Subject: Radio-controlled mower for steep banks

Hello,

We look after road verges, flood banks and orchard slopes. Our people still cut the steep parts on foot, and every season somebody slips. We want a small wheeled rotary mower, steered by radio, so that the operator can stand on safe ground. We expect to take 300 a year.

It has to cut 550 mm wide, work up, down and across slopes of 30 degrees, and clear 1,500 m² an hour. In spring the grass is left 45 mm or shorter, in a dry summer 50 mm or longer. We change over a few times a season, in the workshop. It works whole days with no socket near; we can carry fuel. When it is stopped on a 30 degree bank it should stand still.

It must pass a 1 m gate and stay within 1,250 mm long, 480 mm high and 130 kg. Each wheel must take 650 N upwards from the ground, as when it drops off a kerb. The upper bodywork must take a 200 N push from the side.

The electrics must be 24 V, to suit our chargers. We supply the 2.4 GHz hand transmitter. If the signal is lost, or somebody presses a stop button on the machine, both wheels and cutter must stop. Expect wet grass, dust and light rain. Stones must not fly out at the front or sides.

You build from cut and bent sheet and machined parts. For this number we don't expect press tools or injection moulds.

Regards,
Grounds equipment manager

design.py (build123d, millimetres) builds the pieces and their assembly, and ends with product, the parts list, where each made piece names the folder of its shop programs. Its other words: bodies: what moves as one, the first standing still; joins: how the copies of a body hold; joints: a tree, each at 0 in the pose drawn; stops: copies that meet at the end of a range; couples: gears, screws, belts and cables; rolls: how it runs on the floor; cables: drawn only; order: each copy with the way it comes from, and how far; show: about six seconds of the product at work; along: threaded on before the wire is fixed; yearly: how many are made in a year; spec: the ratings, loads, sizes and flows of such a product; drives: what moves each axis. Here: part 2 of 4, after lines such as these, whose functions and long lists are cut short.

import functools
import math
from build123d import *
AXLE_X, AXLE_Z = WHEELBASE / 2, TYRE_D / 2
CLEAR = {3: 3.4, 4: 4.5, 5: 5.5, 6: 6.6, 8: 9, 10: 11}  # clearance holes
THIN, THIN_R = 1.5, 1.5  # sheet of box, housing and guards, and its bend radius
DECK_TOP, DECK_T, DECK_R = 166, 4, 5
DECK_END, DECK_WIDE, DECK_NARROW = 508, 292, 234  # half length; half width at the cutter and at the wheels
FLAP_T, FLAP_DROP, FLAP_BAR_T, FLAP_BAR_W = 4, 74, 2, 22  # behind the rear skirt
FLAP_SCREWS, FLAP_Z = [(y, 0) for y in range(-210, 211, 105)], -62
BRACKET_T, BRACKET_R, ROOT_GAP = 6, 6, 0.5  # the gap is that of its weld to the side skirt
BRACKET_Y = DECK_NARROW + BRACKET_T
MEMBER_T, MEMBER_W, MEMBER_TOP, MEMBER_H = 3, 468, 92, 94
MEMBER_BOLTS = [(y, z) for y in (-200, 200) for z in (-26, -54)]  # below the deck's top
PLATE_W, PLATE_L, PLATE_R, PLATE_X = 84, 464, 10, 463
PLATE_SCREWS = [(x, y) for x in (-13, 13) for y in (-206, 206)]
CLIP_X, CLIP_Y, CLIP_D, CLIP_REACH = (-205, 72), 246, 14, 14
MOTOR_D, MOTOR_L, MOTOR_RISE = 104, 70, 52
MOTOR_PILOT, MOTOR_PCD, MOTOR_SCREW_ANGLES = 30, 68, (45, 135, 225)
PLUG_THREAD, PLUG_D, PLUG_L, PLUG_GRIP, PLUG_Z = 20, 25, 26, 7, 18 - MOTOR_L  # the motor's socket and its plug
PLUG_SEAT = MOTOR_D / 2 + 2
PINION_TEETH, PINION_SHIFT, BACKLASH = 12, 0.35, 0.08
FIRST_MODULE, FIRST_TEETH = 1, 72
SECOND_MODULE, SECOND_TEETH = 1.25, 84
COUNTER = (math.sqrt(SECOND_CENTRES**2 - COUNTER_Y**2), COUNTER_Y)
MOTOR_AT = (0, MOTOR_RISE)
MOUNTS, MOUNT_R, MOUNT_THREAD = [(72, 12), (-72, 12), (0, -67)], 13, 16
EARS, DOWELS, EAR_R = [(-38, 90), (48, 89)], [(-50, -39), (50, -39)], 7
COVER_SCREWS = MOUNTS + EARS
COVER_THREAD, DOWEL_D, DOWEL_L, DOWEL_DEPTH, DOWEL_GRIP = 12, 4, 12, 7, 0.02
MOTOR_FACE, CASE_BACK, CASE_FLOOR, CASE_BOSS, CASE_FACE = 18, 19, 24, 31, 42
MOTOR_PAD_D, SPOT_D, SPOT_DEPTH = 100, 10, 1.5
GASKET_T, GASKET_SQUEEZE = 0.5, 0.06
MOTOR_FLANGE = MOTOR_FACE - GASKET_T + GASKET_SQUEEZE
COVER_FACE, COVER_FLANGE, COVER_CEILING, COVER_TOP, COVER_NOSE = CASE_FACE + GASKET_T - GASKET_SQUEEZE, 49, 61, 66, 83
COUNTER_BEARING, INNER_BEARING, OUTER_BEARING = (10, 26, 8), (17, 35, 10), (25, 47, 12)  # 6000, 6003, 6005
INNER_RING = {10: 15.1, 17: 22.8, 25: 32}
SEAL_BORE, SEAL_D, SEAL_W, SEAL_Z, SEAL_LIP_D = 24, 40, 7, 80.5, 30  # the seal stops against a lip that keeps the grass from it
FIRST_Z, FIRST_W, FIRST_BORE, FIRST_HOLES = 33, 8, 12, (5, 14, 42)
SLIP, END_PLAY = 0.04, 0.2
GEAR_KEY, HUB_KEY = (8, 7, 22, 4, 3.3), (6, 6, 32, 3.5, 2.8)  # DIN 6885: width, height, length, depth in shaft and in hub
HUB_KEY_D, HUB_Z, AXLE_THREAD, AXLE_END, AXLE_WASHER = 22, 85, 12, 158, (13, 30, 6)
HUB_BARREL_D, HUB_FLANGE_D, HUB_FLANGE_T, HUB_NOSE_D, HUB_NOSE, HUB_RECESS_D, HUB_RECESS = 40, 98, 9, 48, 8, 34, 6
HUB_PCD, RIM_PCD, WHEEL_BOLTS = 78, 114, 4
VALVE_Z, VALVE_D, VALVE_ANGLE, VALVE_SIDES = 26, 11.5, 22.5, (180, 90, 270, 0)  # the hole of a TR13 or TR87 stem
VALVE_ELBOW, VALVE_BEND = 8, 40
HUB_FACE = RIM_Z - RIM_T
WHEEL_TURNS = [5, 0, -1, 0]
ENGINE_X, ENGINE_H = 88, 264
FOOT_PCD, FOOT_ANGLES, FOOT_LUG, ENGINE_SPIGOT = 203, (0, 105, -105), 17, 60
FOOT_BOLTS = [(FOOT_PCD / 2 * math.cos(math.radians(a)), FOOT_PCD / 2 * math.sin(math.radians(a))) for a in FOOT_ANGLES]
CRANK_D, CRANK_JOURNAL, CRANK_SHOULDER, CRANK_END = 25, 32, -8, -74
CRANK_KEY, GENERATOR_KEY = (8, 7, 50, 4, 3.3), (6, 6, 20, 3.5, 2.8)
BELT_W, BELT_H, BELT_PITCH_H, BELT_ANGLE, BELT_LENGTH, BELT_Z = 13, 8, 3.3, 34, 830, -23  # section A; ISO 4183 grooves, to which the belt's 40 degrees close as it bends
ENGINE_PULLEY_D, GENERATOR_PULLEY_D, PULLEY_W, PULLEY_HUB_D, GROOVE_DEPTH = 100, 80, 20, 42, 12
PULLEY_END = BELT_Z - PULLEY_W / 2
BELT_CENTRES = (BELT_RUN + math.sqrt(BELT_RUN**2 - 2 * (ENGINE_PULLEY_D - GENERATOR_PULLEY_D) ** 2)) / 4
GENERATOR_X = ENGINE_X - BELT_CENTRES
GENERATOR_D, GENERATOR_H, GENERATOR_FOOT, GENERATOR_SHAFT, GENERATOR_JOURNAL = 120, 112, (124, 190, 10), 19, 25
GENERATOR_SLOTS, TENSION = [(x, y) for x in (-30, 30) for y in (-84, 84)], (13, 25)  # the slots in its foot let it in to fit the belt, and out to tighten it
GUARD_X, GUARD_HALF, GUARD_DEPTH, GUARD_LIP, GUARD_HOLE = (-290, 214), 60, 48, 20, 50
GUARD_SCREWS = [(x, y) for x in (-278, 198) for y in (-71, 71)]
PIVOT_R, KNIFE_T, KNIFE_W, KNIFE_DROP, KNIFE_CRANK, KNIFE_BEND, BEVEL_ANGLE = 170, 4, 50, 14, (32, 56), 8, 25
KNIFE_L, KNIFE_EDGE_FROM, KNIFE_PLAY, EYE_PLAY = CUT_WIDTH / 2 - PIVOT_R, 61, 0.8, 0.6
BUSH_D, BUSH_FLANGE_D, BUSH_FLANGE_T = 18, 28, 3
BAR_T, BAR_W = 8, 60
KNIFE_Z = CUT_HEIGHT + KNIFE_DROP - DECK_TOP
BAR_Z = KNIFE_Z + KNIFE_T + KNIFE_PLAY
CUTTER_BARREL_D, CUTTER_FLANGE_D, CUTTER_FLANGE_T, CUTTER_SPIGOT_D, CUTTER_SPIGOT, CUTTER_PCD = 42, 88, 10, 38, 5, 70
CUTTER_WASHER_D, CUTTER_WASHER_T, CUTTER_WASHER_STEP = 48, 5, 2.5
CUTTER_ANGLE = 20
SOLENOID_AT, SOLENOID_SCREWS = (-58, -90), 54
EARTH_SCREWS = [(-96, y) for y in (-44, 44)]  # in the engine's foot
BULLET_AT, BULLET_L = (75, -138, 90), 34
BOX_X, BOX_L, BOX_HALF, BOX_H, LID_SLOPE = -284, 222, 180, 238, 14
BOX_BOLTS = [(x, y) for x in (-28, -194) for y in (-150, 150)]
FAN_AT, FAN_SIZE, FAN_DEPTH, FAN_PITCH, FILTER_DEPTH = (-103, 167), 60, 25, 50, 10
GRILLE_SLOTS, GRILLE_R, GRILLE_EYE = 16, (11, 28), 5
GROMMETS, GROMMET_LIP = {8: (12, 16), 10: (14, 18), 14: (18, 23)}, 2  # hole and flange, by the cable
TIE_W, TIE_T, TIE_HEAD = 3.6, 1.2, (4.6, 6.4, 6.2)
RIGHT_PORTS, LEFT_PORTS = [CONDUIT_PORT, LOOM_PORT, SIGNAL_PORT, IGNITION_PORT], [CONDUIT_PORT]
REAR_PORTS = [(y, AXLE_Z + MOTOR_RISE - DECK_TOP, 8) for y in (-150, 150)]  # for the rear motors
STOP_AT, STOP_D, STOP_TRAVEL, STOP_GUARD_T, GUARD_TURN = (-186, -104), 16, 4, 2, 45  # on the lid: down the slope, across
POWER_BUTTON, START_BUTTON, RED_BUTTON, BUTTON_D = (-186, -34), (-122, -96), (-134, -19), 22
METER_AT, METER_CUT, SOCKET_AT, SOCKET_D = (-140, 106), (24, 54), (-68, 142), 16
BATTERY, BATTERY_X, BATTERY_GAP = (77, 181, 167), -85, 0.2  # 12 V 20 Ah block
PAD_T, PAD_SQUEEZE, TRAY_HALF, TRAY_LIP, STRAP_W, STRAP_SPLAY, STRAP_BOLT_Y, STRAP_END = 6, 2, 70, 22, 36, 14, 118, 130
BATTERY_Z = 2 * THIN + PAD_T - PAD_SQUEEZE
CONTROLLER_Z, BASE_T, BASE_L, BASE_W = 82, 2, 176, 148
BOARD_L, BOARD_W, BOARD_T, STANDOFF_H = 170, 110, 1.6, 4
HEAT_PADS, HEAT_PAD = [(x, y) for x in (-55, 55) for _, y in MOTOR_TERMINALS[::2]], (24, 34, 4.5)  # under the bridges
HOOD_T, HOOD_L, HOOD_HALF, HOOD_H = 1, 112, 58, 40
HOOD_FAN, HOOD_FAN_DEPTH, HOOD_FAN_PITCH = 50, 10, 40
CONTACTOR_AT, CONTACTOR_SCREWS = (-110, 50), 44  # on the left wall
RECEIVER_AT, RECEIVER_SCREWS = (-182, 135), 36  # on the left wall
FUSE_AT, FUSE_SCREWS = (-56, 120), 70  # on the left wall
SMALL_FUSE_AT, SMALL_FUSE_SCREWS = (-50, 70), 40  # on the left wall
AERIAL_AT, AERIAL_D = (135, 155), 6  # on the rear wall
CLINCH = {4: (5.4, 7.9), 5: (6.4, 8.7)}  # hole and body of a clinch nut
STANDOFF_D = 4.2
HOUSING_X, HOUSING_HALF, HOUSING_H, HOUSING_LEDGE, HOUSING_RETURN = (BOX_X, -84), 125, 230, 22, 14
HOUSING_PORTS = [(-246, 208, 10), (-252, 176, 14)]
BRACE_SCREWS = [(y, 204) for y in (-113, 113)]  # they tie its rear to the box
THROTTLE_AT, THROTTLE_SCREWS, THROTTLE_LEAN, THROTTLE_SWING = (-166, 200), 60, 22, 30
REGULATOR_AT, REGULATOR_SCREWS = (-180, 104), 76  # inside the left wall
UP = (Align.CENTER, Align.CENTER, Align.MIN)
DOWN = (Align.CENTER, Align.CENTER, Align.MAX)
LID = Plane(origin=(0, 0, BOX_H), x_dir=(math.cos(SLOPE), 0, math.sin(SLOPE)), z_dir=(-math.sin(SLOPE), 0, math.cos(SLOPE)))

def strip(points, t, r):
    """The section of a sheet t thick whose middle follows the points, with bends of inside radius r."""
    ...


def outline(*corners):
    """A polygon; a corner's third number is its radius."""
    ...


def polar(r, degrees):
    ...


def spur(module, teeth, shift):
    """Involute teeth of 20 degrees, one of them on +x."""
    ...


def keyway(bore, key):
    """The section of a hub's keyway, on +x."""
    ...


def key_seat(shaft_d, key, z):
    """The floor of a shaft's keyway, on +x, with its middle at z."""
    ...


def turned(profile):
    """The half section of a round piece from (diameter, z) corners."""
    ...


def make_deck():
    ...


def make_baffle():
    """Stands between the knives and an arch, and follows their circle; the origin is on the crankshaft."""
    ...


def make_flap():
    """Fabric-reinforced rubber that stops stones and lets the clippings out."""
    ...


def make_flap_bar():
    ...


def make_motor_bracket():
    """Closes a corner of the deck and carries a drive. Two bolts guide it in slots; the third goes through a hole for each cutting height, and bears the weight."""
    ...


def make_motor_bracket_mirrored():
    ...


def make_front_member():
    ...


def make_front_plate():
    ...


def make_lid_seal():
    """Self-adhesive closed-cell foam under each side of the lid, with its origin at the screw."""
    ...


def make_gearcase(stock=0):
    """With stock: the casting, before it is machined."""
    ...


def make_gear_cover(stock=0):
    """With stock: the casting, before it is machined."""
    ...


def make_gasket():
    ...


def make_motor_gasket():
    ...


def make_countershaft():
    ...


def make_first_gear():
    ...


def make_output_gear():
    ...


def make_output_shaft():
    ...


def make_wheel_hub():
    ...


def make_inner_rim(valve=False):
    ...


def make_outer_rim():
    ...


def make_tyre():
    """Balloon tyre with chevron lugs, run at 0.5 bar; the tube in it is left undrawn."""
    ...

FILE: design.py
def make_valve():
    """The tube's bent valve, with its foot and cap; it points inward along -x."""
    stem = VALVE_D + 0.06
    with BuildPart() as valve:
        revolve(Rot(0, -90, 0) * turned([(0, -3), (VALVE_D + 3, -3), (VALVE_D + 3, -1.5), (stem, -1.5), (stem, 4), (6.4, VALVE_ELBOW), (0, VALVE_ELBOW)]), Axis.X)
        with Locations(Location((-VALVE_ELBOW, 0, 0), (0, VALVE_BEND - 90, 0))):
            Sphere(3.8)
            Cylinder(3.2, 16, align=UP)
            with Locations((0, 0, 12)):
                Cylinder(4.2, 14, align=UP)
    return valve.part


def make_wheel_motor():
    """Can, magnets and end cap; z = 0 is the flange."""
    r, back = MOTOR_D / 2, -MOTOR_L
    with BuildPart() as motor:
        revolve(turned([(0, back + 2), (MOTOR_D - 26, back + 2), (MOTOR_D - 24, back), (MOTOR_D - 4, back), (MOTOR_D, back + 2), (MOTOR_D, back + 9), (MOTOR_D - 2, back + 9), (MOTOR_D - 2, -4), (MOTOR_D, -4), (MOTOR_D, 0),
                        (MOTOR_PILOT - SLIP, 0), (MOTOR_PILOT - SLIP, 3.5), (MOTOR_PILOT - 1, 4), (15.1, 4), (15.1, -10), (79, -10), (79, back + 10), (10.1, back + 10), (10.1, back + 5), (0, back + 5)]), Axis.Z)
        with Locations((0, 0, back)):
            Cylinder(31, 2, align=UP)
            Cylinder(29, 2, align=UP, mode=Mode.SUBTRACT)
            Cone(15, 17, 2, align=UP)
            with PolarLocations(27, 8):
                Box(24, 2, 2, align=UP)
            with PolarLocations(r - 7, 3, start_angle=30):
                Cylinder(3, 1.5, align=DOWN)  # tie screws
        with Locations(Location((PLUG_SEAT, 0, PLUG_Z), (0, 90, 0))):
            Cylinder(PLUG_D / 2, 8, align=DOWN)
            Cylinder(PLUG_THREAD / 2, PLUG_GRIP - 1, align=UP)  # socket
        with PolarLocations(MOTOR_PCD / 2, 4, start_angle=45):
            Cylinder(5 / 2, 9, align=DOWN, mode=Mode.SUBTRACT)
    return motor.part


def make_motor_plug():
    """Coupling ring and boot, along +z from the motor's socket."""
    with BuildPart() as plug:
        revolve(turned([(PLUG_THREAD, 0), (PLUG_D, 0), (PLUG_D, 11, 1), (20, 11), (17, PLUG_L, 1), (0, PLUG_L), (0, PLUG_GRIP), (PLUG_THREAD, PLUG_GRIP)]), Axis.Z)
    return plug.part


def make_motor_rotor():
    """Armature, commutator and shaft, with the pinion cut on it."""
    back, pinion = -MOTOR_L, CASE_BOSS - MOTOR_FLANGE
    with BuildPart() as rotor:
        revolve(turned([(0, back + 5.05), (10, back + 5.05), (10, back + 11), (28, back + 11), (28, back + 22), (62, back + 22), (62, back + 27), (77, back + 27), (77, -17), (62, -17), (62, -12), (20, -12), (20, -10.05),
                        (15, -10.05), (15, 4), (14, 5), (14, pinion), (0, pinion)]), Axis.Z)
        extrude(Plane.XY.offset(pinion) * spur(FIRST_MODULE, PINION_TEETH, PINION_SHIFT), amount=FIRST_Z + FIRST_W - CASE_BOSS, dir=(0, 0, 1))
    return rotor.part


# ================================================================ belt drive and cutter
def pulley_profile(pitch_d, bore):
    rim, top = pitch_d + 2 * BELT_PITCH_H, BELT_Z + PULLEY_W / 2
    floor = BELT_W / 2 - GROOVE_DEPTH * math.tan(math.radians(BELT_ANGLE / 2))
    groove = [(rim, BELT_Z - BELT_W / 2), (rim - 2 * GROOVE_DEPTH, BELT_Z - floor), (rim - 2 * GROOVE_DEPTH, BELT_Z + floor), (rim, BELT_Z + BELT_W / 2)]
    return [(bore, PULLEY_END), (rim, PULLEY_END), *groove, (rim, top), (PULLEY_HUB_D, top), (PULLEY_HUB_D, CRANK_SHOULDER), (bore + 1, CRANK_SHOULDER), (bore, CRANK_SHOULDER - 0.5)]


def make_pulley(pitch_d, shaft, key):
    with BuildPart() as pulley:
        revolve(turned(pulley_profile(pitch_d, shaft + SLIP / 2)), Axis.Z)
        extrude(keyway(shaft, key), amount=-PULLEY_END, dir=(0, 0, -1), mode=Mode.SUBTRACT)
    return pulley.part


def make_engine_pulley():
    return make_pulley(ENGINE_PULLEY_D, CRANK_D, CRANK_KEY)


def make_generator_pulley():
    return make_pulley(GENERATOR_PULLEY_D, GENERATOR_SHAFT, GENERATOR_KEY)


def make_belt():
    """Round the generator's pulley at the origin and the engine's on +x."""
    a = math.asin((GENERATOR_PULLEY_D - ENGINE_PULLEY_D) / 2 / BELT_CENTRES)
    r1, r2 = GENERATOR_PULLEY_D / 2, ENGINE_PULLEY_D / 2
    top1, top2 = (r1 * math.sin(a), r1 * math.cos(a)), (BELT_CENTRES + r2 * math.sin(a), r2 * math.cos(a))
    low, up, down = BELT_W / 2 - BELT_H * math.tan(math.radians(BELT_ANGLE / 2)), BELT_PITCH_H, BELT_PITCH_H - BELT_H
    with BuildPart() as belt:
        with BuildLine() as pitch_line:
            Line(top1, top2)
            ThreePointArc(top2, (BELT_CENTRES + r2, 0), (top2[0], -top2[1]))
            Line((top2[0], -top2[1]), (top1[0], -top1[1]))
            ThreePointArc((top1[0], -top1[1]), (-r1, 0), top1)
        with BuildSketch(Plane(origin=(*top1, 0), x_dir=(math.sin(a), math.cos(a), 0), z_dir=(math.cos(a), -math.sin(a), 0))):
            Polygon((up, -BELT_W / 2), (up, BELT_W / 2), (down, low), (down, -low), align=None)
        sweep(path=pitch_line.wire())
    return belt.part


def make_belt_guard():
    """A trough under the belt; z = 0 is the deck's underside."""
    t, (rear, front), y, floor = THIN, GUARD_X, GUARD_HALF - THIN / 2, THIN / 2 - GUARD_DEPTH
    lip = GUARD_HALF + GUARD_LIP
    with BuildPart() as guard:
        extrude(Plane.YZ.offset(rear) * strip([(-lip, -t / 2), (-y, -t / 2), (-y, floor), (y, floor), (y, -t / 2), (lip, -t / 2)], t, THIN_R), amount=front - rear, dir=(1, 0, 0))
        for x, way in ((rear, -1), (front, 1)):
            extrude(Plane.XZ * strip([(x - way * 10, floor), (x + way * 3, floor), (x + way * 3, -1)], t, THIN_R), amount=GUARD_HALF - 5, both=True)
        with Locations((ENGINE_X, 0)):
            Hole(GUARD_HOLE / 2)
        with Locations(*GUARD_SCREWS):
            Hole(CLEAR[5] / 2)
    return guard.part


def cutter_hub_profile():
    bore, face = CRANK_D + SLIP / 2, BAR_Z + BAR_T
    back, nose = face + CUTTER_FLANGE_T, face - CUTTER_SPIGOT
    return [(bore, nose), (CUTTER_SPIGOT_D - 1, nose), (CUTTER_SPIGOT_D, nose + 0.5), (CUTTER_SPIGOT_D, face), (CUTTER_FLANGE_D, face), (CUTTER_FLANGE_D, back), (CUTTER_BARREL_D + 8, back),
            (CUTTER_BARREL_D, back + 4), (CUTTER_BARREL_D, PULLEY_END), (bore + 1, PULLEY_END), (bore, PULLEY_END - 0.5)]


def make_cutter_hub():
    with BuildPart() as hub:
        revolve(turned(cutter_hub_profile()), Axis.Z)
        extrude(keyway(CRANK_D, CRANK_KEY), amount=-BAR_Z, dir=(0, 0, -1), mode=Mode.SUBTRACT)
        with Locations((0, 0, BAR_Z)), PolarLocations(CUTTER_PCD / 2, 2):
            Hole(8 / 2)
    return hub.part


def make_cutter_bar():
    with BuildPart() as bar:
        with BuildSketch():
            SlotCenterToCenter(2 * PIVOT_R, BAR_W)
            Circle(CUTTER_SPIGOT_D / 2 + 0.15, mode=Mode.SUBTRACT)
            with PolarLocations(CUTTER_PCD / 2, 2):
                Circle(CLEAR[8] / 2, mode=Mode.SUBTRACT)
            with PolarLocations(PIVOT_R, 2):
                Circle(10 / 2, mode=Mode.SUBTRACT)
        extrude(amount=BAR_T)
    return bar.part


def cutter_washer_profile():
    """Its step enters the bar's bore."""
    step, top = CUTTER_SPIGOT_D - 0.5, CUTTER_WASHER_T + CUTTER_WASHER_STEP
    return [(CLEAR[10], 0), (CUTTER_WASHER_D, 0), (CUTTER_WASHER_D, CUTTER_WASHER_T), (step, CUTTER_WASHER_T), (step, top - 0.5), (step - 1, top), (CLEAR[10], top)]


def make_cutter_washer():
    with BuildPart() as washer:
        revolve(turned(cutter_washer_profile()), Axis.Z)
    return washer.part


def make_knife(ground=True):
    """Cranked down below its pivot bolt, with one edge, which leads clockwise as seen from above. The bevel is on top."""
    t, y, low = KNIFE_T, KNIFE_W / 2, -KNIFE_DROP
    with BuildPart() as knife:
        extrude(Plane.XZ * strip([(-y, t / 2), (KNIFE_CRANK[0], t / 2), (KNIFE_CRANK[1], low + t / 2), (KNIFE_L, low + t / 2)], t, KNIFE_BEND), amount=y, both=True)
        with BuildSketch():
            Circle(KNIFE_L)
            Rectangle(2 * KNIFE_L, 2 * KNIFE_L, align=(Align.MAX, Align.CENTER), mode=Mode.SUBTRACT)
            Circle(y)
            Circle((BUSH_D + EYE_PLAY) / 2, mode=Mode.SUBTRACT)
        extrude(amount=KNIFE_DROP + t, both=True, mode=Mode.INTERSECT)
        run = t / math.tan(math.radians(BEVEL_ANGLE))
        if ground:
            extrude(Plane.YZ.offset(KNIFE_EDGE_FROM) * outline((-y, low), (-y, low + t), (run - y, low + t)), amount=KNIFE_L, dir=(1, 0, 0), mode=Mode.SUBTRACT)
    return knife.part


def knife_bush_profile():
    bore, top = 10.5, KNIFE_T + KNIFE_PLAY
    return [(bore, -BUSH_FLANGE_T), (BUSH_FLANGE_D, -BUSH_FLANGE_T), (BUSH_FLANGE_D, 0), (BUSH_D, 0), (BUSH_D, top - 0.3), (BUSH_D - 0.6, top), (bore, top)]


def make_knife_bush():
    with BuildPart() as bush:
        revolve(turned(knife_bush_profile()), Axis.Z)
    return bush.part


# ================================================================ the engine, bought complete; origin on the crankshaft in the mounting face
SHROUD_TOP, SHROUD_SLOPE, SHROUD_CEILING, SHROUD_NOSE = 226, 4, 196, 247
SHROUD_PLAN = [(-102, 96, 26), (50, 106, 200), (SHROUD_NOSE, 76, 20)]
CYLINDER_Z, HEAD_X = 118, 232
STARTER_AT, STARTER_MOTOR_AT, ROPE_ANGLE = (16, -102), (52, -96), 190
RECOIL_SEAT, RECOIL_R, RECOIL_TOP_R, RECOIL_POSTS = 229, 98, 79, 6
FILLER_AT, TANK_TOP = (-136, 88), 204
CLEANER = Location((172, 132, 0), (0, 0, -8))
SHROUD_SCREW, STARTER_SCREWS = Location((-28, -103, 126), (90, 0, 0)), [polar(43, a) for a in (-42, -146)]
DIPSTICK = Location((-34, -98, 20), (13, -6, 0))


def make_engine_block():
    """Foot, crankcase, finned cylinder, head, carburettor and the starter's bracket."""
    with BuildPart() as block:
        revolve(turned([(0, -4), (ENGINE_SPIGOT, -4), (ENGINE_SPIGOT, 0), (228, 0), (228, 7), (216, 10), (164, 26, 12), (150, 56, 20), (150, 132), (120, 146), (0, 146)]), Axis.Z)
        with Locations(*FOOT_BOLTS):
            Cylinder(12, FOOT_LUG, align=UP)
        with Locations(*EARTH_SCREWS):
            Cylinder(5, FOOT_LUG, align=UP)
        with PolarLocations(76, 5, start_angle=68):
            Cylinder(8, 72, align=UP)  # bosses of the sump's bolts
        with PolarLocations(92, 3, start_angle=50):
            Box(30, 5, 24, align=UP)
        with Locations(Location((60, 0, CYLINDER_Z), (0, 90, 0))):
            Cylinder(38, 140, align=UP)
        with BuildSketch(*[Plane.YZ.offset(x) for x in range(88, 200, 10)]):
            with Locations((0, CYLINDER_Z)):
                RectangleRounded(104, 92, 14)
        extrude(amount=3)
        with BuildSketch(Plane.YZ.offset(200)):
            with Locations((0, CYLINDER_Z - 4)):
                RectangleRounded(104, 96, 26)
        extrude(amount=HEAD_X - 200)
        with Locations((212, -50, CYLINDER_Z - 10)):
            Cylinder(14, 24, rotation=(90, 0, 0), align=UP)  # exhaust port
        with Locations((205, 50, CYLINDER_Z - 14)):
            Cylinder(15, 88, rotation=(-90, 0, 0), align=UP)  # intake and carburettor
        with Locations((205, 112, 58)):
            Cylinder(21, 70, align=UP)
        with Locations((*STARTER_AT, 102)):
            Cylinder(37, 12, align=UP)
            with Locations(*STARTER_SCREWS):
                Cylinder(8, 12, align=UP)
            with Locations((18, 16, 0)):
                Cylinder(38, 12, align=UP)
            with Locations((0, 14, 0)):
                Cone(16, 27, 40, align=DOWN)
        with Locations(DIPSTICK * Pos(0, 0, 58)):
            Cylinder(13, 72, align=DOWN)
        with Locations((140, -30, 150), (140, 30, 150)):
            Cylinder(6, SHROUD_CEILING - 150, align=UP)  # posts of the shroud
        Hole(CRANK_JOURNAL / 2 + 0.05)
        with Locations(*FOOT_BOLTS):
            Cylinder(8 / 2, FOOT_LUG, align=UP, mode=Mode.SUBTRACT)
        with Locations((0, 0, 30)):
            Cylinder(66, 96, align=UP, mode=Mode.SUBTRACT)
        with Locations((*STARTER_MOTOR_AT, 26)):
            Cylinder(24, 76, align=UP, mode=Mode.SUBTRACT)
    return block.part


def make_crankshaft():
    """With its webs and the fan flywheel."""
    with BuildPart() as crank:
        revolve(turned([(0, CRANK_END), (CRANK_D - 2, CRANK_END), (CRANK_D, CRANK_END + 1), (CRANK_D, CRANK_SHOULDER), (CRANK_JOURNAL, CRANK_SHOULDER), (CRANK_JOURNAL, 30.05), (50, 30.05), (50, 60), (110, 60), (110, 78),
                        (CRANK_JOURNAL, 78), (CRANK_JOURNAL, 98), (110, 98), (110, 116), (50, 116), (50, 125.95), (CRANK_JOURNAL, 125.95), (CRANK_JOURNAL, 150), (164, 150), (164, 176), (60, 176), (60, 220), (0, 220)]), Axis.Z)
        with Locations((0, 0, 176)), PolarLocations(66, 16):
            Box(28, 2.5, 18, align=UP)
        with Locations((0, 0, CRANK_END)):
            Cylinder(10 / 2, 30, align=UP, mode=Mode.SUBTRACT)
        with BuildSketch(key_seat(CRANK_D, CRANK_KEY, (CRANK_SHOULDER + CRANK_END) / 2)):
            SlotOverall(CRANK_KEY[2], CRANK_KEY[0])
        extrude(amount=CRANK_KEY[1], mode=Mode.SUBTRACT)
    return crank.part


def shroud_plan(inset=0):
    half = [(x - math.copysign(inset, x), y - inset, r - inset) for x, y, r in SHROUD_PLAN]
    return outline(*[(x, -y, r) for x, y, r in half], *reversed(half))


def make_shroud():
    top = Plane.XY.offset(SHROUD_TOP).rotated((0, SHROUD_SLOPE, 0))
    with BuildPart() as shroud:
        extrude(Plane.XY.offset(114) * shroud_plan(), amount=140, dir=(0, 0, 1))
        split(bisect_by=top, keep=Keep.BOTTOM)
        chamfer(shroud.faces().sort_by(Axis.Z)[-1].edges(), 9)
        extrude(top * outline((60, -74), (226, -52, 10), (226, 52, 10), (60, 74)), amount=3, taper=50)
        for start, point, half, rise in ((86, 208, 58, 5), (100, 176, 32, 7)):  # chevrons
            extrude(top.offset(2) * outline((start, -half), (point, 0, 4), (start, half), (point - 38, 0)), amount=rise - 2, taper=30)
        with BuildSketch(top):
            with Locations(*[(x, side * (86 - 0.13 * (x - 80))) for x in (80, 94, 108) for side in (-1, 1)]):
                SlotOverall(19, 5, rotation=90)  # gills
        extrude(amount=-2.5, mode=Mode.SUBTRACT)
        with Locations((0, 0, RECOIL_SEAT)):
            Cylinder(RECOIL_R + 2, 16, align=DOWN)
            Box(260, 260, 20, align=UP, mode=Mode.SUBTRACT)
        with Locations((*STARTER_AT, 114)):
            Cylinder(35, 42, align=UP)
            with Locations((0, 0, 42)):
                Sphere(35, arc_size1=0, align=UP)
        with Locations(SHROUD_SCREW):
            Cylinder(9, 6, align=DOWN)
        extrude(Plane.XZ * outline((62, 110), (108, 160, 30), (SHROUD_NOSE + 5, 168), (SHROUD_NOSE + 5, 110)), amount=140, both=True, mode=Mode.SUBTRACT)
        extrude(Plane.XY.offset(SHROUD_CEILING) * shroud_plan(4), amount=90, dir=(0, 0, -1), mode=Mode.SUBTRACT)
        Hole(RECOIL_R - 14)
    return shroud.part


def make_recoil_starter():
    """The cage with its rope pulley and rope guide."""
    r, top_r, h = RECOIL_R, RECOIL_TOP_R, ENGINE_H - RECOIL_SEAT
    sector = 360 / RECOIL_POSTS
    slant = lambda z: r + (top_r - r) * (z - 4) / (h - 7)
    with BuildPart() as cage:
        revolve(turned([(2 * r - 8, 0), (2 * r + 6, 0), (2 * r + 6, 4), (2 * r, 4), (2 * top_r, h - 3), (2 * top_r - 8, h), (70, h), (68, h - 1), (0, h - 1), (0, 6), (128, 6), (128, 18), (50, 18), (50, h - 3),
                        (2 * top_r - 8, h - 3), (2 * r - 8, 4)]), Axis.Z)
        with BuildSketch(Plane.XY.offset(7)):
            for k in range(RECOIL_POSTS):
                with PolarLocations(88, 6, start_angle=sector * k + 11.5, angular_range=44.4):
                    Rectangle(30, 8.5)
        extrude(amount=h - 13, mode=Mode.SUBTRACT)
        with BuildSketch(Plane.XY.offset(h)):
            for k in range(RECOIL_POSTS):
                with PolarLocations(53, 5, start_angle=sector * k + 10, angular_range=50):
                    Trapezoid(7.6, 30, 86.5, rotation=90)
        extrude(amount=-3, mode=Mode.SUBTRACT)
        for z in (13.5, 21):
            revolve(turned([(2 * slant(z) - 7, z), (2 * slant(z) - 0.4, z), (2 * slant(z + 2) - 0.4, z + 2), (2 * slant(z + 2) - 7, z + 2)]), Axis.Z)
        with PolarLocations(r + 3, RECOIL_POSTS):
            Cylinder(10, 5, align=UP)
            with Locations((0, 0, 5)):
                Cylinder(8.5, 14, align=UP, mode=Mode.SUBTRACT)  # room for a spanner
        with PolarLocations(r + 6, RECOIL_POSTS // 2, start_angle=sector):
            Hole(CLEAR[6] / 2)  # spare lugs, to turn the rope another way
        with Locations(Location((0, 0, 16), (0, 0, ROPE_ANGLE))), Locations((top_r + 1, 0, 0)):
            Cylinder(11, 24, rotation=(0, 90, 0), align=UP)
    return cage.part


def make_recoil_nut():
    with BuildPart() as nut:
        Cylinder(6.5, 1.5, align=UP)
        with BuildSketch():
            RegularPolygon(5, 6, major_radius=False)
        extrude(amount=6)
        Cylinder(3, 9, align=UP)
    return nut.part


def make_pull_handle():
    """Along +x from the rope guide."""
    with BuildPart() as handle:
        Cone(8, 11, 36, rotation=(0, 90, 0), align=UP)
        with BuildSketch(Plane.XZ):
            with Locations((46, 0)):
                RectangleRounded(26, 26, 8)
        extrude(amount=36, both=True)
        fillet(handle.edges().filter_by(lambda e: abs(e.center().Y) > 35), 4)
    return handle.part


def make_fuel_tank():
    """1.2 litres, wrapped round the back of the shroud."""
    with BuildPart() as tank:
        extrude(Plane.XY.offset(94) * outline((-168, -100, 30), (-86, -100, 14), (-86, 122, 14), (-168, 122, 34)), amount=TANK_TOP - 94, dir=(0, 0, 1))
        fillet(tank.faces().sort_by(Axis.Z)[-1].edges() + tank.faces().sort_by(Axis.Z)[0].edges(), 12)
        with Locations((*FILLER_AT, TANK_TOP - 12)):
            Cylinder(22, 24, align=UP)
        extrude(Plane.XY.offset(112) * shroud_plan(), amount=140, dir=(0, 0, 1), mode=Mode.SUBTRACT)
        with Locations((-135, 8, 147)):
            Box(58, 196, 100, mode=Mode.SUBTRACT)
    return tank.part


def make_knob(d, h, ribs):
    with BuildPart() as knob:
        Cylinder(d / 2, h, align=UP)
        fillet(knob.edges().group_by(Axis.Z)[-1], 2.5)
        with PolarLocations(d / 2 + d / 16, ribs):
            Cylinder(d / 9, h, align=UP, mode=Mode.SUBTRACT)
        with Locations((0, 0, h)):
            Cylinder(d / 3.2, 0.8, align=DOWN, mode=Mode.SUBTRACT)
    return knob.part


def make_fuel_cap():
    return make_knob(62, 18, 12)


def make_dipstick():
    cap = make_knob(48, 18, 10)
    with BuildPart() as stick:
        revolve(turned([(0, 58), (24, 58), (24, 64), (19, 64), (19, 118), (26, 150), (34, 158), (0, 158)]), Axis.Z)
        with Locations((0, 0, 158)):
            add(cap)
    return stick.part


def make_air_cleaner():
    knob = make_knob(46, 12, 8)
    with BuildPart() as cleaner:
        with BuildSketch(Plane.XY.offset(128)):
            RectangleRounded(156, 76, 30)
        extrude(amount=80)
        fillet(cleaner.faces().sort_by(Axis.Z)[-1].edges(), 18)
        fillet(cleaner.faces().sort_by(Axis.Z)[0].edges(), 8)
        with BuildSketch(Plane.XY.offset(148)):
            RectangleRounded(162, 82, 33)
        extrude(amount=5)
        with BuildSketch(Plane.XY.offset(208)):
            RectangleRounded(112, 38, 11)
        extrude(amount=1.5, taper=45)  # raised panel
        with Locations((0, 0, 208)):
            Cylinder(14, 3, align=UP)
        with Locations((0, 0, 211)):
            add(knob)
    return cleaner.part


def make_muffler():
    """In its guard."""
    with BuildPart() as muffler:
        extrude(Plane.XY.offset(46) * outline((106, -74), (114, -146, 18), (250, -140, 18), (250, -74)), amount=106, dir=(0, 0, 1))
        fillet(muffler.edges().filter_by(lambda e: e.center().Y < -75 and abs(e.center().Z - 99) > 50), 14)
        with Locations(Location((176, -146, 92), (-90, 0, 0)), Location((218, -146, 68), (-90, 0, 0)), Location((251, -106, 84), (0, -90, 0))):
            Cylinder(9.5, 16, align=UP, mode=Mode.SUBTRACT)
            Cone(17, 9.5, 6.5, align=UP, mode=Mode.SUBTRACT)
            with Locations((0, 0, 11)):
                Cylinder(4.5, 5, align=UP)  # screws of the guard
        with Locations(*[(112, -130, z) for z in range(64, 136, 10)]):
            Box(22, 34, 4.5, mode=Mode.SUBTRACT)  # louvres
        with Locations(Location((184, -145.5, 74), (0, -20, 2.5)), Location((186, -145.5, 108), (0, 24, 2.5))):
            Box(84, 8, 3, mode=Mode.SUBTRACT)  # creases
        with Locations((250, -104, 63)):
            Box(3, 32, 3, mode=Mode.SUBTRACT)
    return muffler.part


def make_valve_cover():
    """Along +z from the head."""
    with BuildPart() as cover:
        with BuildSketch():
            RectangleRounded(92, 98, 30)
        extrude(amount=4)
        with BuildSketch():
            RectangleRounded(78, 78, 37)
        extrude(amount=46, taper=3)
        fillet(cover.faces().sort_by(Axis.Z)[-1].edges(), 7)
        with Locations((0, 0, 46)):
            for r, mode in ((25, Mode.SUBTRACT), (21, Mode.ADD), (14, Mode.SUBTRACT), (10, Mode.ADD)):
                Cylinder(r, 1.5, align=DOWN, mode=mode)
        with Locations((0, 0, 4)), GridLocations(70, 76, 2, 2):
            Cylinder(4.5, 5, align=UP)
    return cover.part


def make_starter_motor():
    with BuildPart() as starter:
        revolve(turned([(0, 28), (40, 28), (47, 32), (47, 102), (0, 102)]), Axis.Z)
    return starter.part


# ================================================================ other bought units
def make_generator():
    """Stator, ribbed case and foot."""
    with BuildPart() as case:
        with BuildSketch():
            RectangleRounded(*GENERATOR_FOOT[:2], 12)
            with Locations(*GENERATOR_SLOTS):
                SlotCenterToCenter(sum(TENSION), CLEAR[6], mode=Mode.SUBTRACT)
        extrude(amount=GENERATOR_FOOT[2])
        revolve(turned([(0, 0), (GENERATOR_D - 8, 0), (GENERATOR_D - 8, 30), (GENERATOR_D, 30), (GENERATOR_D, 84), (GENERATOR_D - 8, 84), (GENERATOR_D - 8, GENERATOR_H, 8), (0, GENERATOR_H)]), Axis.Z)
        revolve(turned([(0, 0), (GENERATOR_JOURNAL + 0.1, 0), (GENERATOR_JOURNAL + 0.1, 20), (84, 20), (84, 96), (15.1, 96), (15.1, 106), (0, 106)]), Axis.Z, mode=Mode.SUBTRACT)
        with Locations((0, 0, GENERATOR_H)), PolarLocations(30, 14):
            Box(20, 4, GENERATOR_H - 96, align=DOWN, mode=Mode.SUBTRACT)
    return case.part


def make_generator_rotor():
    end = PULLEY_END + 1
    with BuildPart() as rotor:
        revolve(turned([(0, end), (GENERATOR_SHAFT - 1, end), (GENERATOR_SHAFT, end + 0.5), (GENERATOR_SHAFT, CRANK_SHOULDER), (GENERATOR_JOURNAL, CRANK_SHOULDER), (GENERATOR_JOURNAL, 20.05), (34, 20.05), (34, 30),
                        (82, 30), (82, 84), (24, 84), (24, 95.95), (15, 95.95), (15, 105), (0, 105)]), Axis.Z)
        with Locations((0, 0, end)):
            Cylinder(8 / 2, 20, align=UP, mode=Mode.SUBTRACT)
        with BuildSketch(key_seat(GENERATOR_SHAFT, GENERATOR_KEY, (CRANK_SHOULDER + end) / 2)):
            SlotOverall(GENERATOR_KEY[2], GENERATOR_KEY[0])
        extrude(amount=GENERATOR_KEY[1], mode=Mode.SUBTRACT)
    return rotor.part


def make_regulator():
    """Finned rectifier and regulator."""
    with BuildPart() as regulator:
        Box(REGULATOR_SCREWS + 14, 36, 18, align=UP)
        with Locations((0, 0, 18)), GridLocations(9, 0, 10, 1):
            Box(3, 36, 10, align=UP)
        with GridLocations(REGULATOR_SCREWS, 0, 2, 1):
            Cylinder(5 / 2, 12, align=UP, mode=Mode.SUBTRACT)
    return regulator.part


def make_solenoid():
    with BuildPart() as solenoid:
        with BuildSketch():
            RectangleRounded(SOLENOID_SCREWS + 16, 24, 6)
        extrude(amount=2)
        with BuildSketch():
            RectangleRounded(38, 36, 5)
        extrude(amount=48)
        with Locations((0, 0, 48)), GridLocations(0, 20, 1, 2):
            Cylinder(5, 5, align=UP)
            Cylinder(3, 14, align=UP)
        with GridLocations(SOLENOID_SCREWS, 0, 2, 1):
            Hole(CLEAR[5] / 2)
    return solenoid.part

def make_throttle():
    """The lever's quadrant; z = 0 is the wall, y is up."""
    swing, root = THROTTLE_SWING, 5
    with BuildPart() as body:
        extrude(outline((-44, -34, 8), (44, -34, 8), (52, 33, 46), (-52, 33, 46)), amount=28, dir=(0, 0, 1))
        fillet(body.faces().sort_by(Axis.Z)[-1].edges(), 4)
        with Locations((0, -16, 28), (0, -24, 28)):
            Box(66, 1.5, 1, align=DOWN, mode=Mode.SUBTRACT)
        with Locations((44, -16, 17)):
            Cylinder(5, 12, rotation=(0, 90, 0), align=UP)  # cable ferrule
        with BuildSketch(Plane.XY.offset(10)):  # the lever's way
            Circle(13)
            for side in (-1, 1):
                Rectangle(2 * root, 60, rotation=side * swing, align=(Align.CENTER, Align.MIN))
            Polygon((0, 0), polar(60, 90 - swing), polar(60, 90 + swing), align=None)
        extrude(amount=8, mode=Mode.SUBTRACT)
        with Locations((0, 0, 2)):
            Cylinder(4, 26, align=UP)  # friction rivet
        with Locations((0, 0, 28)):
            Cylinder(6, 1.5, align=UP)
        with GridLocations(THROTTLE_SCREWS, 0, 2, 1):
            Cylinder(5 / 2, 10, align=UP, mode=Mode.SUBTRACT)
    return body.part


def make_throttle_lever():
    """Upright along +y, with its cross grip."""
    with BuildPart() as lever:
        with BuildSketch(Plane.XY.offset(10)):
            Circle(12)
            Rectangle(10, 56, align=(Align.CENTER, Align.MIN))
            with Locations((0, 43)):
                Rectangle(18, 14, align=(Align.CENTER, Align.MIN))
            Circle(4.02, mode=Mode.SUBTRACT)
        extrude(amount=8)
        with BuildSketch(Plane.XY.offset(14)):
            with Locations((0, 58)):
                RectangleRounded(20, 15, 6)
        extrude(amount=29, both=True)
    return lever.part


def make_battery():
    w, l, h = BATTERY
    with BuildPart() as battery:
        with BuildSketch():
            RectangleRounded(w, l, 4)
        extrude(amount=h)
        chamfer(battery.faces().sort_by(Axis.Z)[0].edges(), 1.5)
        with Locations((0, 0, h)), GridLocations(0, l - 24, 1, 2):
            Box(24, 24, 10, align=DOWN, mode=Mode.SUBTRACT)
            with Locations((0, 0, -10)):
                Cylinder(6, 6, align=UP)  # terminals
    return battery.part


def make_contactor():
    with BuildPart() as contactor:
        Box(CONTACTOR_SCREWS + 14, 40, 10, align=UP)
        with BuildSketch():
            RectangleRounded(44, 58, 8)
        extrude(amount=46)
        with Locations(Location((0, 29, 26), (-90, 0, 0))), GridLocations(24, 0, 2, 1):
            Cylinder(6, 5, align=UP)
            Cylinder(3, 14, align=UP)
        with GridLocations(CONTACTOR_SCREWS, 0, 2, 1):
            Cylinder(4 / 2, 9, align=UP, mode=Mode.SUBTRACT)
    return contactor.part


def make_fuse_holder():
    """With its strip fuse."""
    with BuildPart() as holder:
        with BuildSketch():
            RectangleRounded(FUSE_SCREWS + 14, 26, 5)
        extrude(amount=12)
        with Locations((0, 0, 12)):
            Box(16, 12, 8, align=UP)
            Box(42, 11, 3, align=UP)
            with GridLocations(30, 0, 2, 1):
                Cylinder(2.5, 13, align=UP)
        with GridLocations(FUSE_SCREWS, 0, 2, 1):
            Cylinder(4 / 2, 9, align=UP, mode=Mode.SUBTRACT)
    return holder.part


def make_small_fuse_holder():
    """With its blade fuse."""
    with BuildPart() as holder:
        with BuildSketch():
            RectangleRounded(SMALL_FUSE_SCREWS + 12, 18, 4)
        extrude(amount=12)
        with Locations((0, 0, 12)):
            Box(19, 5, 12, align=UP)
            with GridLocations(28, 0, 2, 1):
                Box(0.8, 6.3, 8, align=UP)  # tabs
        with GridLocations(SMALL_FUSE_SCREWS, 0, 2, 1):
            Cylinder(4 / 2, 9, align=UP, mode=Mode.SUBTRACT)
    return holder.part


def make_receiver():
    with BuildPart() as receiver:
        with BuildSketch():
            RectangleRounded(RECEIVER_SCREWS + 14, 30, 3)
        extrude(amount=16)
        with Locations((0, -11, 16)):
            Box(26, 6, 6, align=DOWN, mode=Mode.SUBTRACT)  # socket
        with GridLocations(RECEIVER_SCREWS, 0, 2, 1):
            Cylinder(4 / 2, 9, align=UP, mode=Mode.SUBTRACT)
    return receiver.part


def make_aerial():
    with BuildPart() as aerial:
        revolve(turned([(0, -9), (AERIAL_D, -9), (AERIAL_D, 0), (13, 0), (13, 8), (10, 10), (9, 36, 3), (0, 36)]), Axis.Z)
    return aerial.part


def make_stop_body():
    with BuildPart() as body:
        revolve(turned([(0, -30), (18, -30), (18, -12), (STOP_D, -12), (STOP_D, 0), (20, 0), (20, 5, 1.2), (13.4, 5), (13.4, 0.2), (0, 0.2)]), Axis.Z)
        with Locations((0, 0, -12)):
            Cylinder(12, 18, align=DOWN, mode=Mode.SUBTRACT)
            Box(11, 11, 16, align=DOWN)  # contacts
            with Locations((0, 0, -16)), GridLocations(6, 8, 2, 2):
                Box(2.8, 0.5, 6, align=DOWN)
    return body.part


def make_stop_head():
    with BuildPart() as head:
        revolve(turned([(0, 4.2), (13.2, 4.2), (13.2, 13), (30, 13, 1.5), (30, 27, 7), (0, 27)]), Axis.Z)
    return head.part


def make_stop_guard():
    with BuildPart() as guard:
        revolve(turned([(STOP_D + 0.3, 0), (56, 0, 2), (66, 44), (62, 44), (52.4, STOP_GUARD_T), (STOP_D + 0.3, STOP_GUARD_T)]), Axis.Z)
        extrude(Plane.XZ * outline((-25, 45), (-13, 15, 6), (13, 15, 6), (25, 45)), amount=40, both=True, mode=Mode.SUBTRACT)
    return guard.part


def make_button(rise=0.3):
    with BuildPart() as button:
        revolve(turned([(0, -20), (BUTTON_D - 2, -20), (BUTTON_D - 2, -12), (BUTTON_D, -12), (BUTTON_D, 0), (26, 0), (26, 1.4), (24, 2.2), (18, 2.2), (18, 1), (17, 1), (17, 2.2 + rise, 0.5), (0, 2.2 + rise)]), Axis.Z)
        with Locations((0, 0, -20)), GridLocations(8, 0, 2, 1):
            Box(0.5, 2.8, 5, align=DOWN)
    return button.part


def make_red_button():
    low = make_button()
    with BuildPart() as button:
        add(low)
        revolve(turned([(0, 0), (31, 0), (31, 12, 2), (0, 12)]), Axis.Z)
    return button.part


def make_meter():
    with BuildPart() as meter:
        with BuildSketch():
            RectangleRounded(METER_CUT[0] + 6, METER_CUT[1] + 8, 2)
        extrude(amount=3)
        with Locations((0, 0, 3)):
            Box(METER_CUT[0] - 6, METER_CUT[1] - 10, 0.6, align=DOWN, mode=Mode.SUBTRACT)
        with BuildSketch():
            RectangleRounded(METER_CUT[0] - 0.3, METER_CUT[1] - 0.3, 1.2)
        extrude(amount=-18)
        y = METER_CUT[1] / 2
        for side in (-1, 1):  # spring catches
            extrude(Plane.YZ * outline((side * (y - 1), -THIN), (side * (y + 0.5), -THIN), (side * (y - 1), -10)), amount=4, both=True)
    return meter.part


def make_charging_socket():
    """Two poles, under a flat rubber cap."""
    with BuildPart() as socket:
        revolve(turned([(0, -16), (SOCKET_D - 2, -16), (SOCKET_D - 2, -10), (SOCKET_D, -10), (SOCKET_D, 0), (28, 0), (28, 3, 1), (0, 3)]), Axis.Z)
        with BuildSketch():
            with Locations((0, -12)):
                SlotOverall(34, 16, rotation=90)
        extrude(amount=2)
    return socket.part


def make_fan_frame(size, depth, pitch):
    flange, bore, hub = min(4, depth / 2), size - 3, size / 2 + 1
    with BuildPart() as frame:
        with BuildSketch(Plane.XY, Plane.XY.offset(depth - flange)):
            RectangleRounded(size, size, (size - pitch) * 0.42)
        extrude(amount=flange)
        Cylinder(size / 2 - 0.2, depth, align=UP)
        Cylinder(bore / 2, depth, align=UP, mode=Mode.SUBTRACT)
        Cylinder(hub / 2, 3, align=UP)
        with PolarLocations((bore + hub) / 4, 3, start_angle=-90):
            Box((bore - hub) / 2 + 2, 3.8, 3, align=UP)
        with GridLocations(pitch, pitch, 2, 2):
            Hole(4.3 / 2)
    return frame.part


def make_fan_rotor(size, depth):
    low, high, hub, tip = 3, depth - 0.5, size / 4 + 0.5, size / 2 - 2.5
    with BuildPart() as rotor:
        with Locations((0, 0, low)):
            Cylinder(hub, high - low, align=UP)
        with Locations((0, 0, (low + high) / 2)), PolarLocations((hub + tip) / 2 - 1.5, 7):
            Box(tip - hub + 1, 1, high - low - 1.5, rotation=(35, 0, 0))
    return rotor.part


def make_air_filter():
    """Frame and foam mat behind the left grille."""
    with BuildPart() as frame:
        with BuildSketch():
            RectangleRounded(FAN_SIZE, FAN_SIZE, 4)
        extrude(amount=FILTER_DEPTH)
        Cylinder(GRILLE_R[1] + 0.5, 3, align=UP, mode=Mode.SUBTRACT)
        with Locations((0, 0, FILTER_DEPTH)), PolarLocations(20, 4):
            Cylinder(8, 1.5, align=DOWN, mode=Mode.SUBTRACT)
        with GridLocations(FAN_PITCH, FAN_PITCH, 2, 2):
            Hole(4.3 / 2)
    return frame.part


def make_heat_pad():
    """Leads a bridge's heat from the board to the base."""
    with BuildPart() as pad:
        Box(*HEAT_PAD, align=UP)
    return pad.part


def make_grommet(cable):
    (hole, d), lip = GROMMETS[cable], GROMMET_LIP
    with BuildPart() as grommet:
        revolve(turned([(cable, lip, 0.4), (d, lip, 0.8), (d, 0), (hole, 0), (hole, -THIN), (d, -THIN), (d, -THIN - lip, 0.8), (cable, -THIN - lip, 0.4)]), Axis.Z)
    return grommet.part


def make_tie(cable):
    """Drawn tight round a cable that runs along z, with its tail cut off."""
    with BuildPart() as tie:
        Cylinder(cable / 2 + TIE_T, TIE_W)
        with Locations((cable / 2 + TIE_HEAD[0] / 2 + 0.2, 0)):
            Box(*TIE_HEAD)
        Hole(cable / 2)
    return tie.part


def make_bullet_connector():
    with BuildPart() as connector:
        revolve(turned([(0, 0), (9, 0), (11, 2), (11, 10), (8, 12), (8, 17), (10, 19), (10, 27), (6, BULLET_L), (0, BULLET_L)]), Axis.Z)
    return connector.part


def make_clip():
    """A P-clip: the conduit runs along y above x = 0, and the screw is at +x."""
    t, r, bend = 0.8, CLIP_D / 2 + 0.7, 1.9
    centre, upper = r + t / 2, 1.5 * t
    fall = math.asin((centre - upper - bend) / (r + bend))
    x, degrees = (r + bend) * math.cos(fall), math.degrees(fall)
    with BuildPart() as clip:
        with BuildLine(Plane.XZ) as path:
            Line((CLIP_REACH + 6, t / 2), (0, t / 2))
            CenterArc((0, centre), r, -90, -270 - degrees)
            CenterArc((x, upper + bend), bend, 180 - degrees, 90 + degrees)
        with BuildSketch(Plane(origin=(CLIP_REACH + 6, 0, t / 2), x_dir=(0, 1, 0), z_dir=(-1, 0, 0))):
            Rectangle(12, t - 0.02)
        sweep(path=path.line)
        with Locations((x, 0, 0)):
            Box(CLIP_REACH + 6 - x, 12, 2 * t, align=(Align.MIN, Align.CENTER, Align.MIN))
        with Locations((CLIP_REACH, 0)):
            Hole(5.3 / 2)
    return clip.part


# ================================================================ standard parts
FLANGE_HEADS = {5: (8, 5.4, 11.8, 1), 6: (10, 6.6, 14.2, 1.1), 8: (13, 8.1, 18, 1.2), 10: (15, 9.2, 22.3, 1.5)}  # flats, height, flange, its edge
LOCK_NUTS = {6: (10, 5.2, 7), 10: (16, 8.4, 11.4), 12: (18, 10.8, 14.4)}  # flats, height of the hexagon, height


def hexagon(flats):
    with BuildSketch() as shape:
        RegularPolygon(flats / 2, 6, major_radius=False)
    return shape.sketch


def shank(d, length):
    return turned([(0, 0), (d, 0), (d, 0.6 - length), (d - 1.2, -length), (0, -length)])


def make_flange_head(d, height):
    flats, _, flange, edge = FLANGE_HEADS[d]
    with BuildPart() as head:
        extrude(hexagon(flats), amount=height)
        Cone(0.475 * flats + 1.732 * height, 0.475 * flats, height, align=UP, mode=Mode.INTERSECT)
        revolve(turned([(0, 0), (flange, 0), (flange, edge), (flats - 0.2, edge + 0.22 * (flange - flats)), (0, edge + 0.22 * (flange - flats))]), Axis.Z)
    return head.part


@functools.cache
def make_flange_bolt(d, length):
    head = make_flange_head(d, FLANGE_HEADS[d][1])
    with BuildPart() as bolt:
        add(head)
        revolve(shank(d, length), Axis.Z)
    return bolt.part


def make_hex_bolt(d, length, flats, height):
    with BuildPart() as bolt:
        extrude(hexagon(flats), amount=height)
        Cone(0.5 * flats + 1.732 * height, 0.5 * flats, height, align=UP, mode=Mode.INTERSECT)
        revolve(shank(d, length), Axis.Z)
    return bolt.part


def make_lock_nut(d):
    flats, low, high = LOCK_NUTS[d]
    with BuildPart() as nut:
        extrude(hexagon(flats), amount=low)
        with Locations((0, 0, low)):
            Cone(0.47 * flats, 0.4 * flats, high - low, align=UP)
        Hole(d / 2)
    return nut.part


def make_panel_nut(d, flats, height):
    with BuildPart() as nut:
        extrude(hexagon(flats), amount=-height)
        Hole(d / 2)
    return nut.part


def make_cap_screw(d, length):
    with BuildPart() as screw:
        Cylinder(0.85 * d, d, align=UP)
        chamfer(screw.edges().group_by(Axis.Z)[-1], 0.08 * d)
        extrude(Plane.XY.offset(d) * hexagon(0.8 * d), amount=-0.55 * d, mode=Mode.SUBTRACT)
        revolve(shank(d, length), Axis.Z)
    return screw.part


@functools.cache
def make_button_screw(d, length):
    head, high = {4: (7.6, 2.2), 5: (9.5, 2.75), 6: (10.5, 3.3)}[d]
    with BuildPart() as screw:
        revolve(turned([(0, 0), (head, 0), (head, 0.15 * high), (0.9 * head, 0.4 * high), (0.68 * head, 0.78 * high), (0.44 * head, high), (0, high)]), Axis.Z)
        extrude(Plane.XY.offset(high) * hexagon(0.62 * d), amount=-0.6 * high, mode=Mode.SUBTRACT)
        revolve(shank(d, length), Axis.Z)
    return screw.part


def make_pan_screw(d, length, head, high, point=0.6):
    with BuildPart() as screw:
        revolve(turned([(0, -length), (d - 1.2 if point < 1 else 0.2 * d, -length), (d, point - length), (d, 0), (head, 0), (head, 0.5 * high), (0.62 * head, high), (0, high)]), Axis.Z)
        with Locations((0, 0, high)), PolarLocations(0, 2, angular_range=180):
            Box(0.5 * head, 0.12 * head, 0.5 * high, align=DOWN, mode=Mode.SUBTRACT)
    return screw.part


def make_ring(bore, outer, width):
    with BuildPart() as ring:
        Cylinder(outer / 2, width, align=UP)
        Hole(bore / 2)
    return ring.part


def make_inner_ring(bearing):
    return make_ring(bearing[0], INNER_RING[bearing[0]], bearing[2])


def make_outer_ring(bearing):
    """With its balls and seals, which stand back from the faces."""
    bore, outer, width = bearing
    inside, race = INNER_RING[bore] + 0.1, outer - (INNER_RING[bore] - bore)
    with BuildPart() as ring:
        revolve(turned([(inside, 0.3), (race, 0.3), (race, 0), (outer, 0), (outer, width), (race, width), (race, width - 0.3), (inside, width - 0.3)]), Axis.Z)
    return ring.part


def make_shaft_seal():
    """The air side lies on z = 0."""
    r, h, w = SEAL_BORE / 2, (SEAL_D - SEAL_BORE) / 2, SEAL_W
    ring = [(0.93, 0), (1, 0.1), (1, 0.9), (0.93, 1), (0.76, 1), (0.72, 0.95), (0.72, 0.28)]
    lip = [(0.3, 0.28), (0.25, 0.42), (0.3, 0.56), (0.3, 0.76), (0.36, 0.8), (0.36, 0.88), (0.3, 0.95), (0.23, 0.95), (0, 0.72), (0.205, 0.28), (0, 0.1), (0, 0.04), (0.22, 0)]
    with BuildPart() as seal:
        revolve(Plane.XZ * outline(*[(r + a * h, b * w) for a, b in ring], *[(r + a * w, b * w) for a, b in lip]), Axis.Z)
    return seal.part


def make_key(key):
    with BuildPart() as piece:
        with BuildSketch():
            SlotOverall(key[2], key[0])
        extrude(amount=key[1])
        chamfer(piece.faces().sort_by(Axis.Z)[0].edges() + piece.faces().sort_by(Axis.Z)[-1].edges(), 0.3)
    return piece.part


def make_dowel():
    with BuildPart() as dowel:
        Cylinder(DOWEL_D / 2, DOWEL_L, align=UP)
        chamfer(dowel.edges().filter_by(GeomType.CIRCLE), 0.4)
    return dowel.part


def make_clinch_nut(d):
    hole, body = CLINCH[d]
    with BuildPart() as nut:
        revolve(turned([(d, -0.9), (hole, -0.9), (hole, 0), (body, 0), (body, 2), (d, 2)]), Axis.Z)
    return nut.part


# ================================================================ where things stand
def facing(origin, x_dir, z_dir):
    return Plane(origin=origin, x_dir=x_dir, z_dir=z_dir).location


def meshing(angle, teeth, start, end, other_teeth):
    """The angle of a gear at end that meshes with one at start."""
    line = math.degrees(math.atan2(end[1] - start[1], end[0] - start[0]))
    return line + 180 + 180 / other_teeth - (angle - line) * teeth / other_teeth


FLIP = Rot(180, 0, 0)
CORNERS = [("front right", 1, -1), ("front left", 1, 1), ("rear right", -1, -1), ("rear left", -1, 1)]
DRIVES = [facing((end * AXLE_X, side * BRACKET_Y, AXLE_Z), (-side, 0, 0), (0, side, 0)) for _, end, side in CORNERS]
WHEELS = [drive * Rot(0, 0, 360 / SECOND_TEETH * turn) for drive, turn in zip(DRIVES, WHEEL_TURNS)]
COUNTER_ANGLE = meshing(0, SECOND_TEETH, (0, 0), COUNTER, PINION_TEETH)
COUNTERS = [drive * Pos(*COUNTER) * Rot(0, 0, COUNTER_ANGLE) for drive in DRIVES]
MOTORS = [drive * Pos(*MOTOR_AT, MOTOR_FLANGE) for drive in DRIVES]
CANS = [place * Rot(0, 0, 90 - 90 * side) for place, (_, _, side) in zip(MOTORS, CORNERS)]  # the socket points to the rear
PLUGS = [place * Location((PLUG_SEAT, 0, PLUG_Z), (0, 90, 0)) for place in CANS]
ROTOR_ANGLE = meshing(COUNTER_ANGLE, FIRST_TEETH, COUNTER, MOTOR_AT, PINION_TEETH)
DECK = Pos(0, 0, DECK_TOP)
UNDER_DECK = Pos(0, 0, DECK_TOP - DECK_T)
ENGINE = DECK * Pos(ENGINE_X, 0)
FLAP = DECK * facing((-DECK_END, 0, FLAP_Z), (0, -1, 0), (-1, 0, 0))  # z rearward
CUTTER = ENGINE * Rot(0, 0, CUTTER_ANGLE)
KNIVES = [CUTTER * Rot(0, 0, a) * Pos(PIVOT_R, 0, KNIFE_Z) for a in (0, 180)]
BULLET = ENGINE * Location(BULLET_AT, (-18, 10, 0))
GENERATOR = DECK * Pos(GENERATOR_X, 0)
BOX = DECK * Pos(BOX_X, 0)
PANEL = BOX * LID.location * Pos(0, 0, THIN)
RIGHT_WALL = BOX * facing((0, -BOX_HALF, 0), (1, 0, 0), (0, -1, 0))  # outside, z outward
LEFT_WALL = BOX * facing((0, BOX_HALF - THIN, 0), (1, 0, 0), (0, -1, 0))  # inside, z inward
REAR_WALL = BOX * facing((THIN - BOX_L, 0, 0), (0, 1, 0), (1, 0, 0))  # inside, z inward
CONTROLLER = REAR_WALL * Pos(0, CONTROLLER_Z)
BOARD = CONTROLLER * Pos(0, 0, BASE_T + STANDOFF_H)
HOOD = CONTROLLER * Pos(0, 0, BASE_T)
HOOD_FAN_AT = HOOD * Pos(0, 0, HOOD_H - HOOD_T - HOOD_FAN_DEPTH)
BOX_FAN_AT = RIGHT_WALL * Pos(*FAN_AT, -THIN) * FLIP  # struts toward the grille: it draws air in at the left side and blows it out here
HOUSING_RIGHT = DECK * facing((0, -HOUSING_HALF, 0), (1, 0, 0), (0, -1, 0))  # outside, z outward
HOUSING_LEFT = DECK * facing((0, HOUSING_HALF - THIN, 0), (1, 0, 0), (0, -1, 0))  # inside, z inward
THROTTLE = HOUSING_RIGHT * Pos(*THROTTLE_AT)
STOP = PANEL * Pos(*STOP_AT)
BATTERIES = [BOX * Pos(BATTERY_X + side * (BATTERY[0] + BATTERY_GAP) / 2, 0, BATTERY_Z) for side in (1, -1)]
CLIPS = [DECK * Pos(x, side * CLIP_Y) * Rot(0, 0, side * 90) for side in (-1, 1) for x in CLIP_X]
FLOOR_BOLTS = [(*p, THIN) for p in BOX_BOLTS] + [(BATTERY_X, side * STRAP_BOLT_Y, 3 * THIN) for side in (-1, 1)]
BEHIND = Pos(0, 0, -THIN) * FLIP  # a screw from the other side of a wall
BRACES = [BOX * facing((0, y, z), (0, 1, 0), (1, 0, 0)) for y, z in BRACE_SCREWS]  # on the box's front, z forward
WALLS = [(RIGHT_WALL, Pos(), RIGHT_PORTS), (LEFT_WALL, BEHIND, LEFT_PORTS), (HOUSING_RIGHT, Pos(), HOUSING_PORTS), (REAR_WALL, BEHIND, REAR_PORTS)]
PORTS = {d: [wall * Pos(x, z) * turn for wall, turn, ports in WALLS for x, z, cable in ports if cable == d] for d in GROMMETS}  # z outward
TIED = Pos(0, 0, -THIN - GROMMET_LIP - TIE_HEAD[2] / 2)


def pair(at, apart):
    return [Pos(at[0] + side * apart / 2, at[1]) for side in (-1, 1)]


def square(pitch):
    return [Pos(x * pitch / 2, y * pitch / 2) for x in (-1, 1) for y in (-1, 1)]


def ring(pcd, start=0):
    return [Rot(0, 0, start + 360 * k / WHEEL_BOLTS) * Pos(pcd / 2, 0) for k in range(WHEEL_BOLTS)]


if __name__ == "__main__":
    bracket, mirrored, gearcase, gear_cover, gasket = make_motor_bracket(), make_motor_bracket_mirrored(), make_gearcase(), make_gear_cover(), make_gasket()
    motor, rotor, countershaft, first_gear, output_gear = make_wheel_motor(), make_motor_rotor(), make_countershaft(), make_first_gear(), make_output_gear()
    output_shaft, plug, seal, dowel, hub = make_output_shaft(), make_motor_plug(), make_shaft_seal(), make_dowel(), make_wheel_hub()
    baffle, lid_seal, heat_pad = make_baffle(), make_lid_seal(), make_heat_pad()
    inner = {b: make_inner_ring(b) for b in (COUNTER_BEARING, INNER_BEARING, OUTER_BEARING)}
    outer = {b: make_outer_ring(b) for b in inner}
    gear_key, hub_key, inner_rim, outer_rim, tyre, valve = make_key(GEAR_KEY), make_key(HUB_KEY), make_inner_rim(), make_outer_rim(), make_tyre(), make_valve()
    motor_screw, cover_screw, rim_bolt, axle_washer = make_cap_screw(5, 12), make_cap_screw(5, 16), make_hex_bolt(6, 12, 10, 4), make_ring(*AXLE_WASHER)
    lock_nut = {d: make_lock_nut(d) for d in LOCK_NUTS}
    knife, bush, recoil_nut, battery, motor_gasket, clip = make_knife(), make_knife_bush(), make_recoil_nut(), make_battery(), make_motor_gasket(), make_clip()
    grommet, tie = {d: make_grommet(d) for d in GROMMETS}, {d: make_tie(d) for d in GROMMETS}
    button, button_nut, panel_nut, clinch = make_button(), make_panel_nut(BUTTON_D, 25, 3), make_panel_nut(STOP_D, 19, 3), {d: make_clinch_nut(d) for d in CLINCH}
    standoff, board_screw, fan_screw = make_ring(3, STANDOFF_D, BASE_T + STANDOFF_H), make_pan_screw(3, 6, 5.6, 2.4), make_pan_screw(5.5, 9.5, 10.4, 4.5, 4.4)
    counter_seats, nose = (CASE_BOSS - COUNTER_BEARING[2], COVER_CEILING), HUB_FACE + HUB_NOSE - HUB_RECESS
    assembly = Compound(children=[
        DECK * make_deck(),  # Deck-1
        *[DECK * Rot(0, 0, a) * bracket for a in (0, 180)],  # Motor bracket
        *[DECK * Rot(0, 0, a) * mirrored for a in (0, 180)],  # Motor bracket mirrored
        *[ENGINE * Rot(0, 0, a) * baffle for a in (180, 0)],  # Baffle
        FLAP * make_flap(),  # Flap-1
        FLAP * Pos(0, 0, FLAP_T) * make_flap_bar(),  # Flap bar-1
        *[FLAP * Pos(*p, FLAP_T + FLAP_BAR_T) * make_button_screw(5, 12) for p in FLAP_SCREWS],  # Flap screw
        DECK * Pos(DECK_END, 0) * make_front_member(),  # Front member-1
        DECK * Pos(PLATE_X, 0, MEMBER_T) * make_front_plate(),  # Front plate-1
        *[DECK * facing((DECK_END + MEMBER_T, y, z), (0, 1, 0), (1, 0, 0)) * make_button_screw(6, 10) for y, z in MEMBER_BOLTS],  # Member screw
        *[DECK * Pos(PLATE_X + x, y, MEMBER_T + THIN) * make_button_screw(5, 10) for x, y in PLATE_SCREWS],  # Plate screw
        *[drive * gearcase for drive in DRIVES],  # Gearcase
        *[drive * gear_cover for drive in DRIVES],  # Gear cover
        *[drive * Pos(0, 0, CASE_FACE - GASKET_SQUEEZE / 2) * gasket for drive in DRIVES],  # Gasket
        *[place * Pos(0, 0, -GASKET_SQUEEZE / 2) * motor_gasket for place in MOTORS],  # Motor gasket
        *[drive * Pos(*p, CASE_FACE - DOWEL_DEPTH) * dowel for drive in DRIVES for p in DOWELS],  # Dowel
        *[drive * Pos(*p, COVER_FLANGE - SPOT_DEPTH) * cover_screw for drive in DRIVES for p in COVER_SCREWS],  # Cover screw
        *[drive * Pos(*p, -BRACKET_T) * FLIP * make_flange_bolt(8, 20) for drive in DRIVES for p in MOUNTS],  # Drive bolt
        *[place * motor for place in CANS],  # Wheel motor
        *[place * plug for place in PLUGS],  # Motor plug
        *[place * Rot(0, 0, ROTOR_ANGLE) * rotor for place in MOTORS],  # Motor rotor
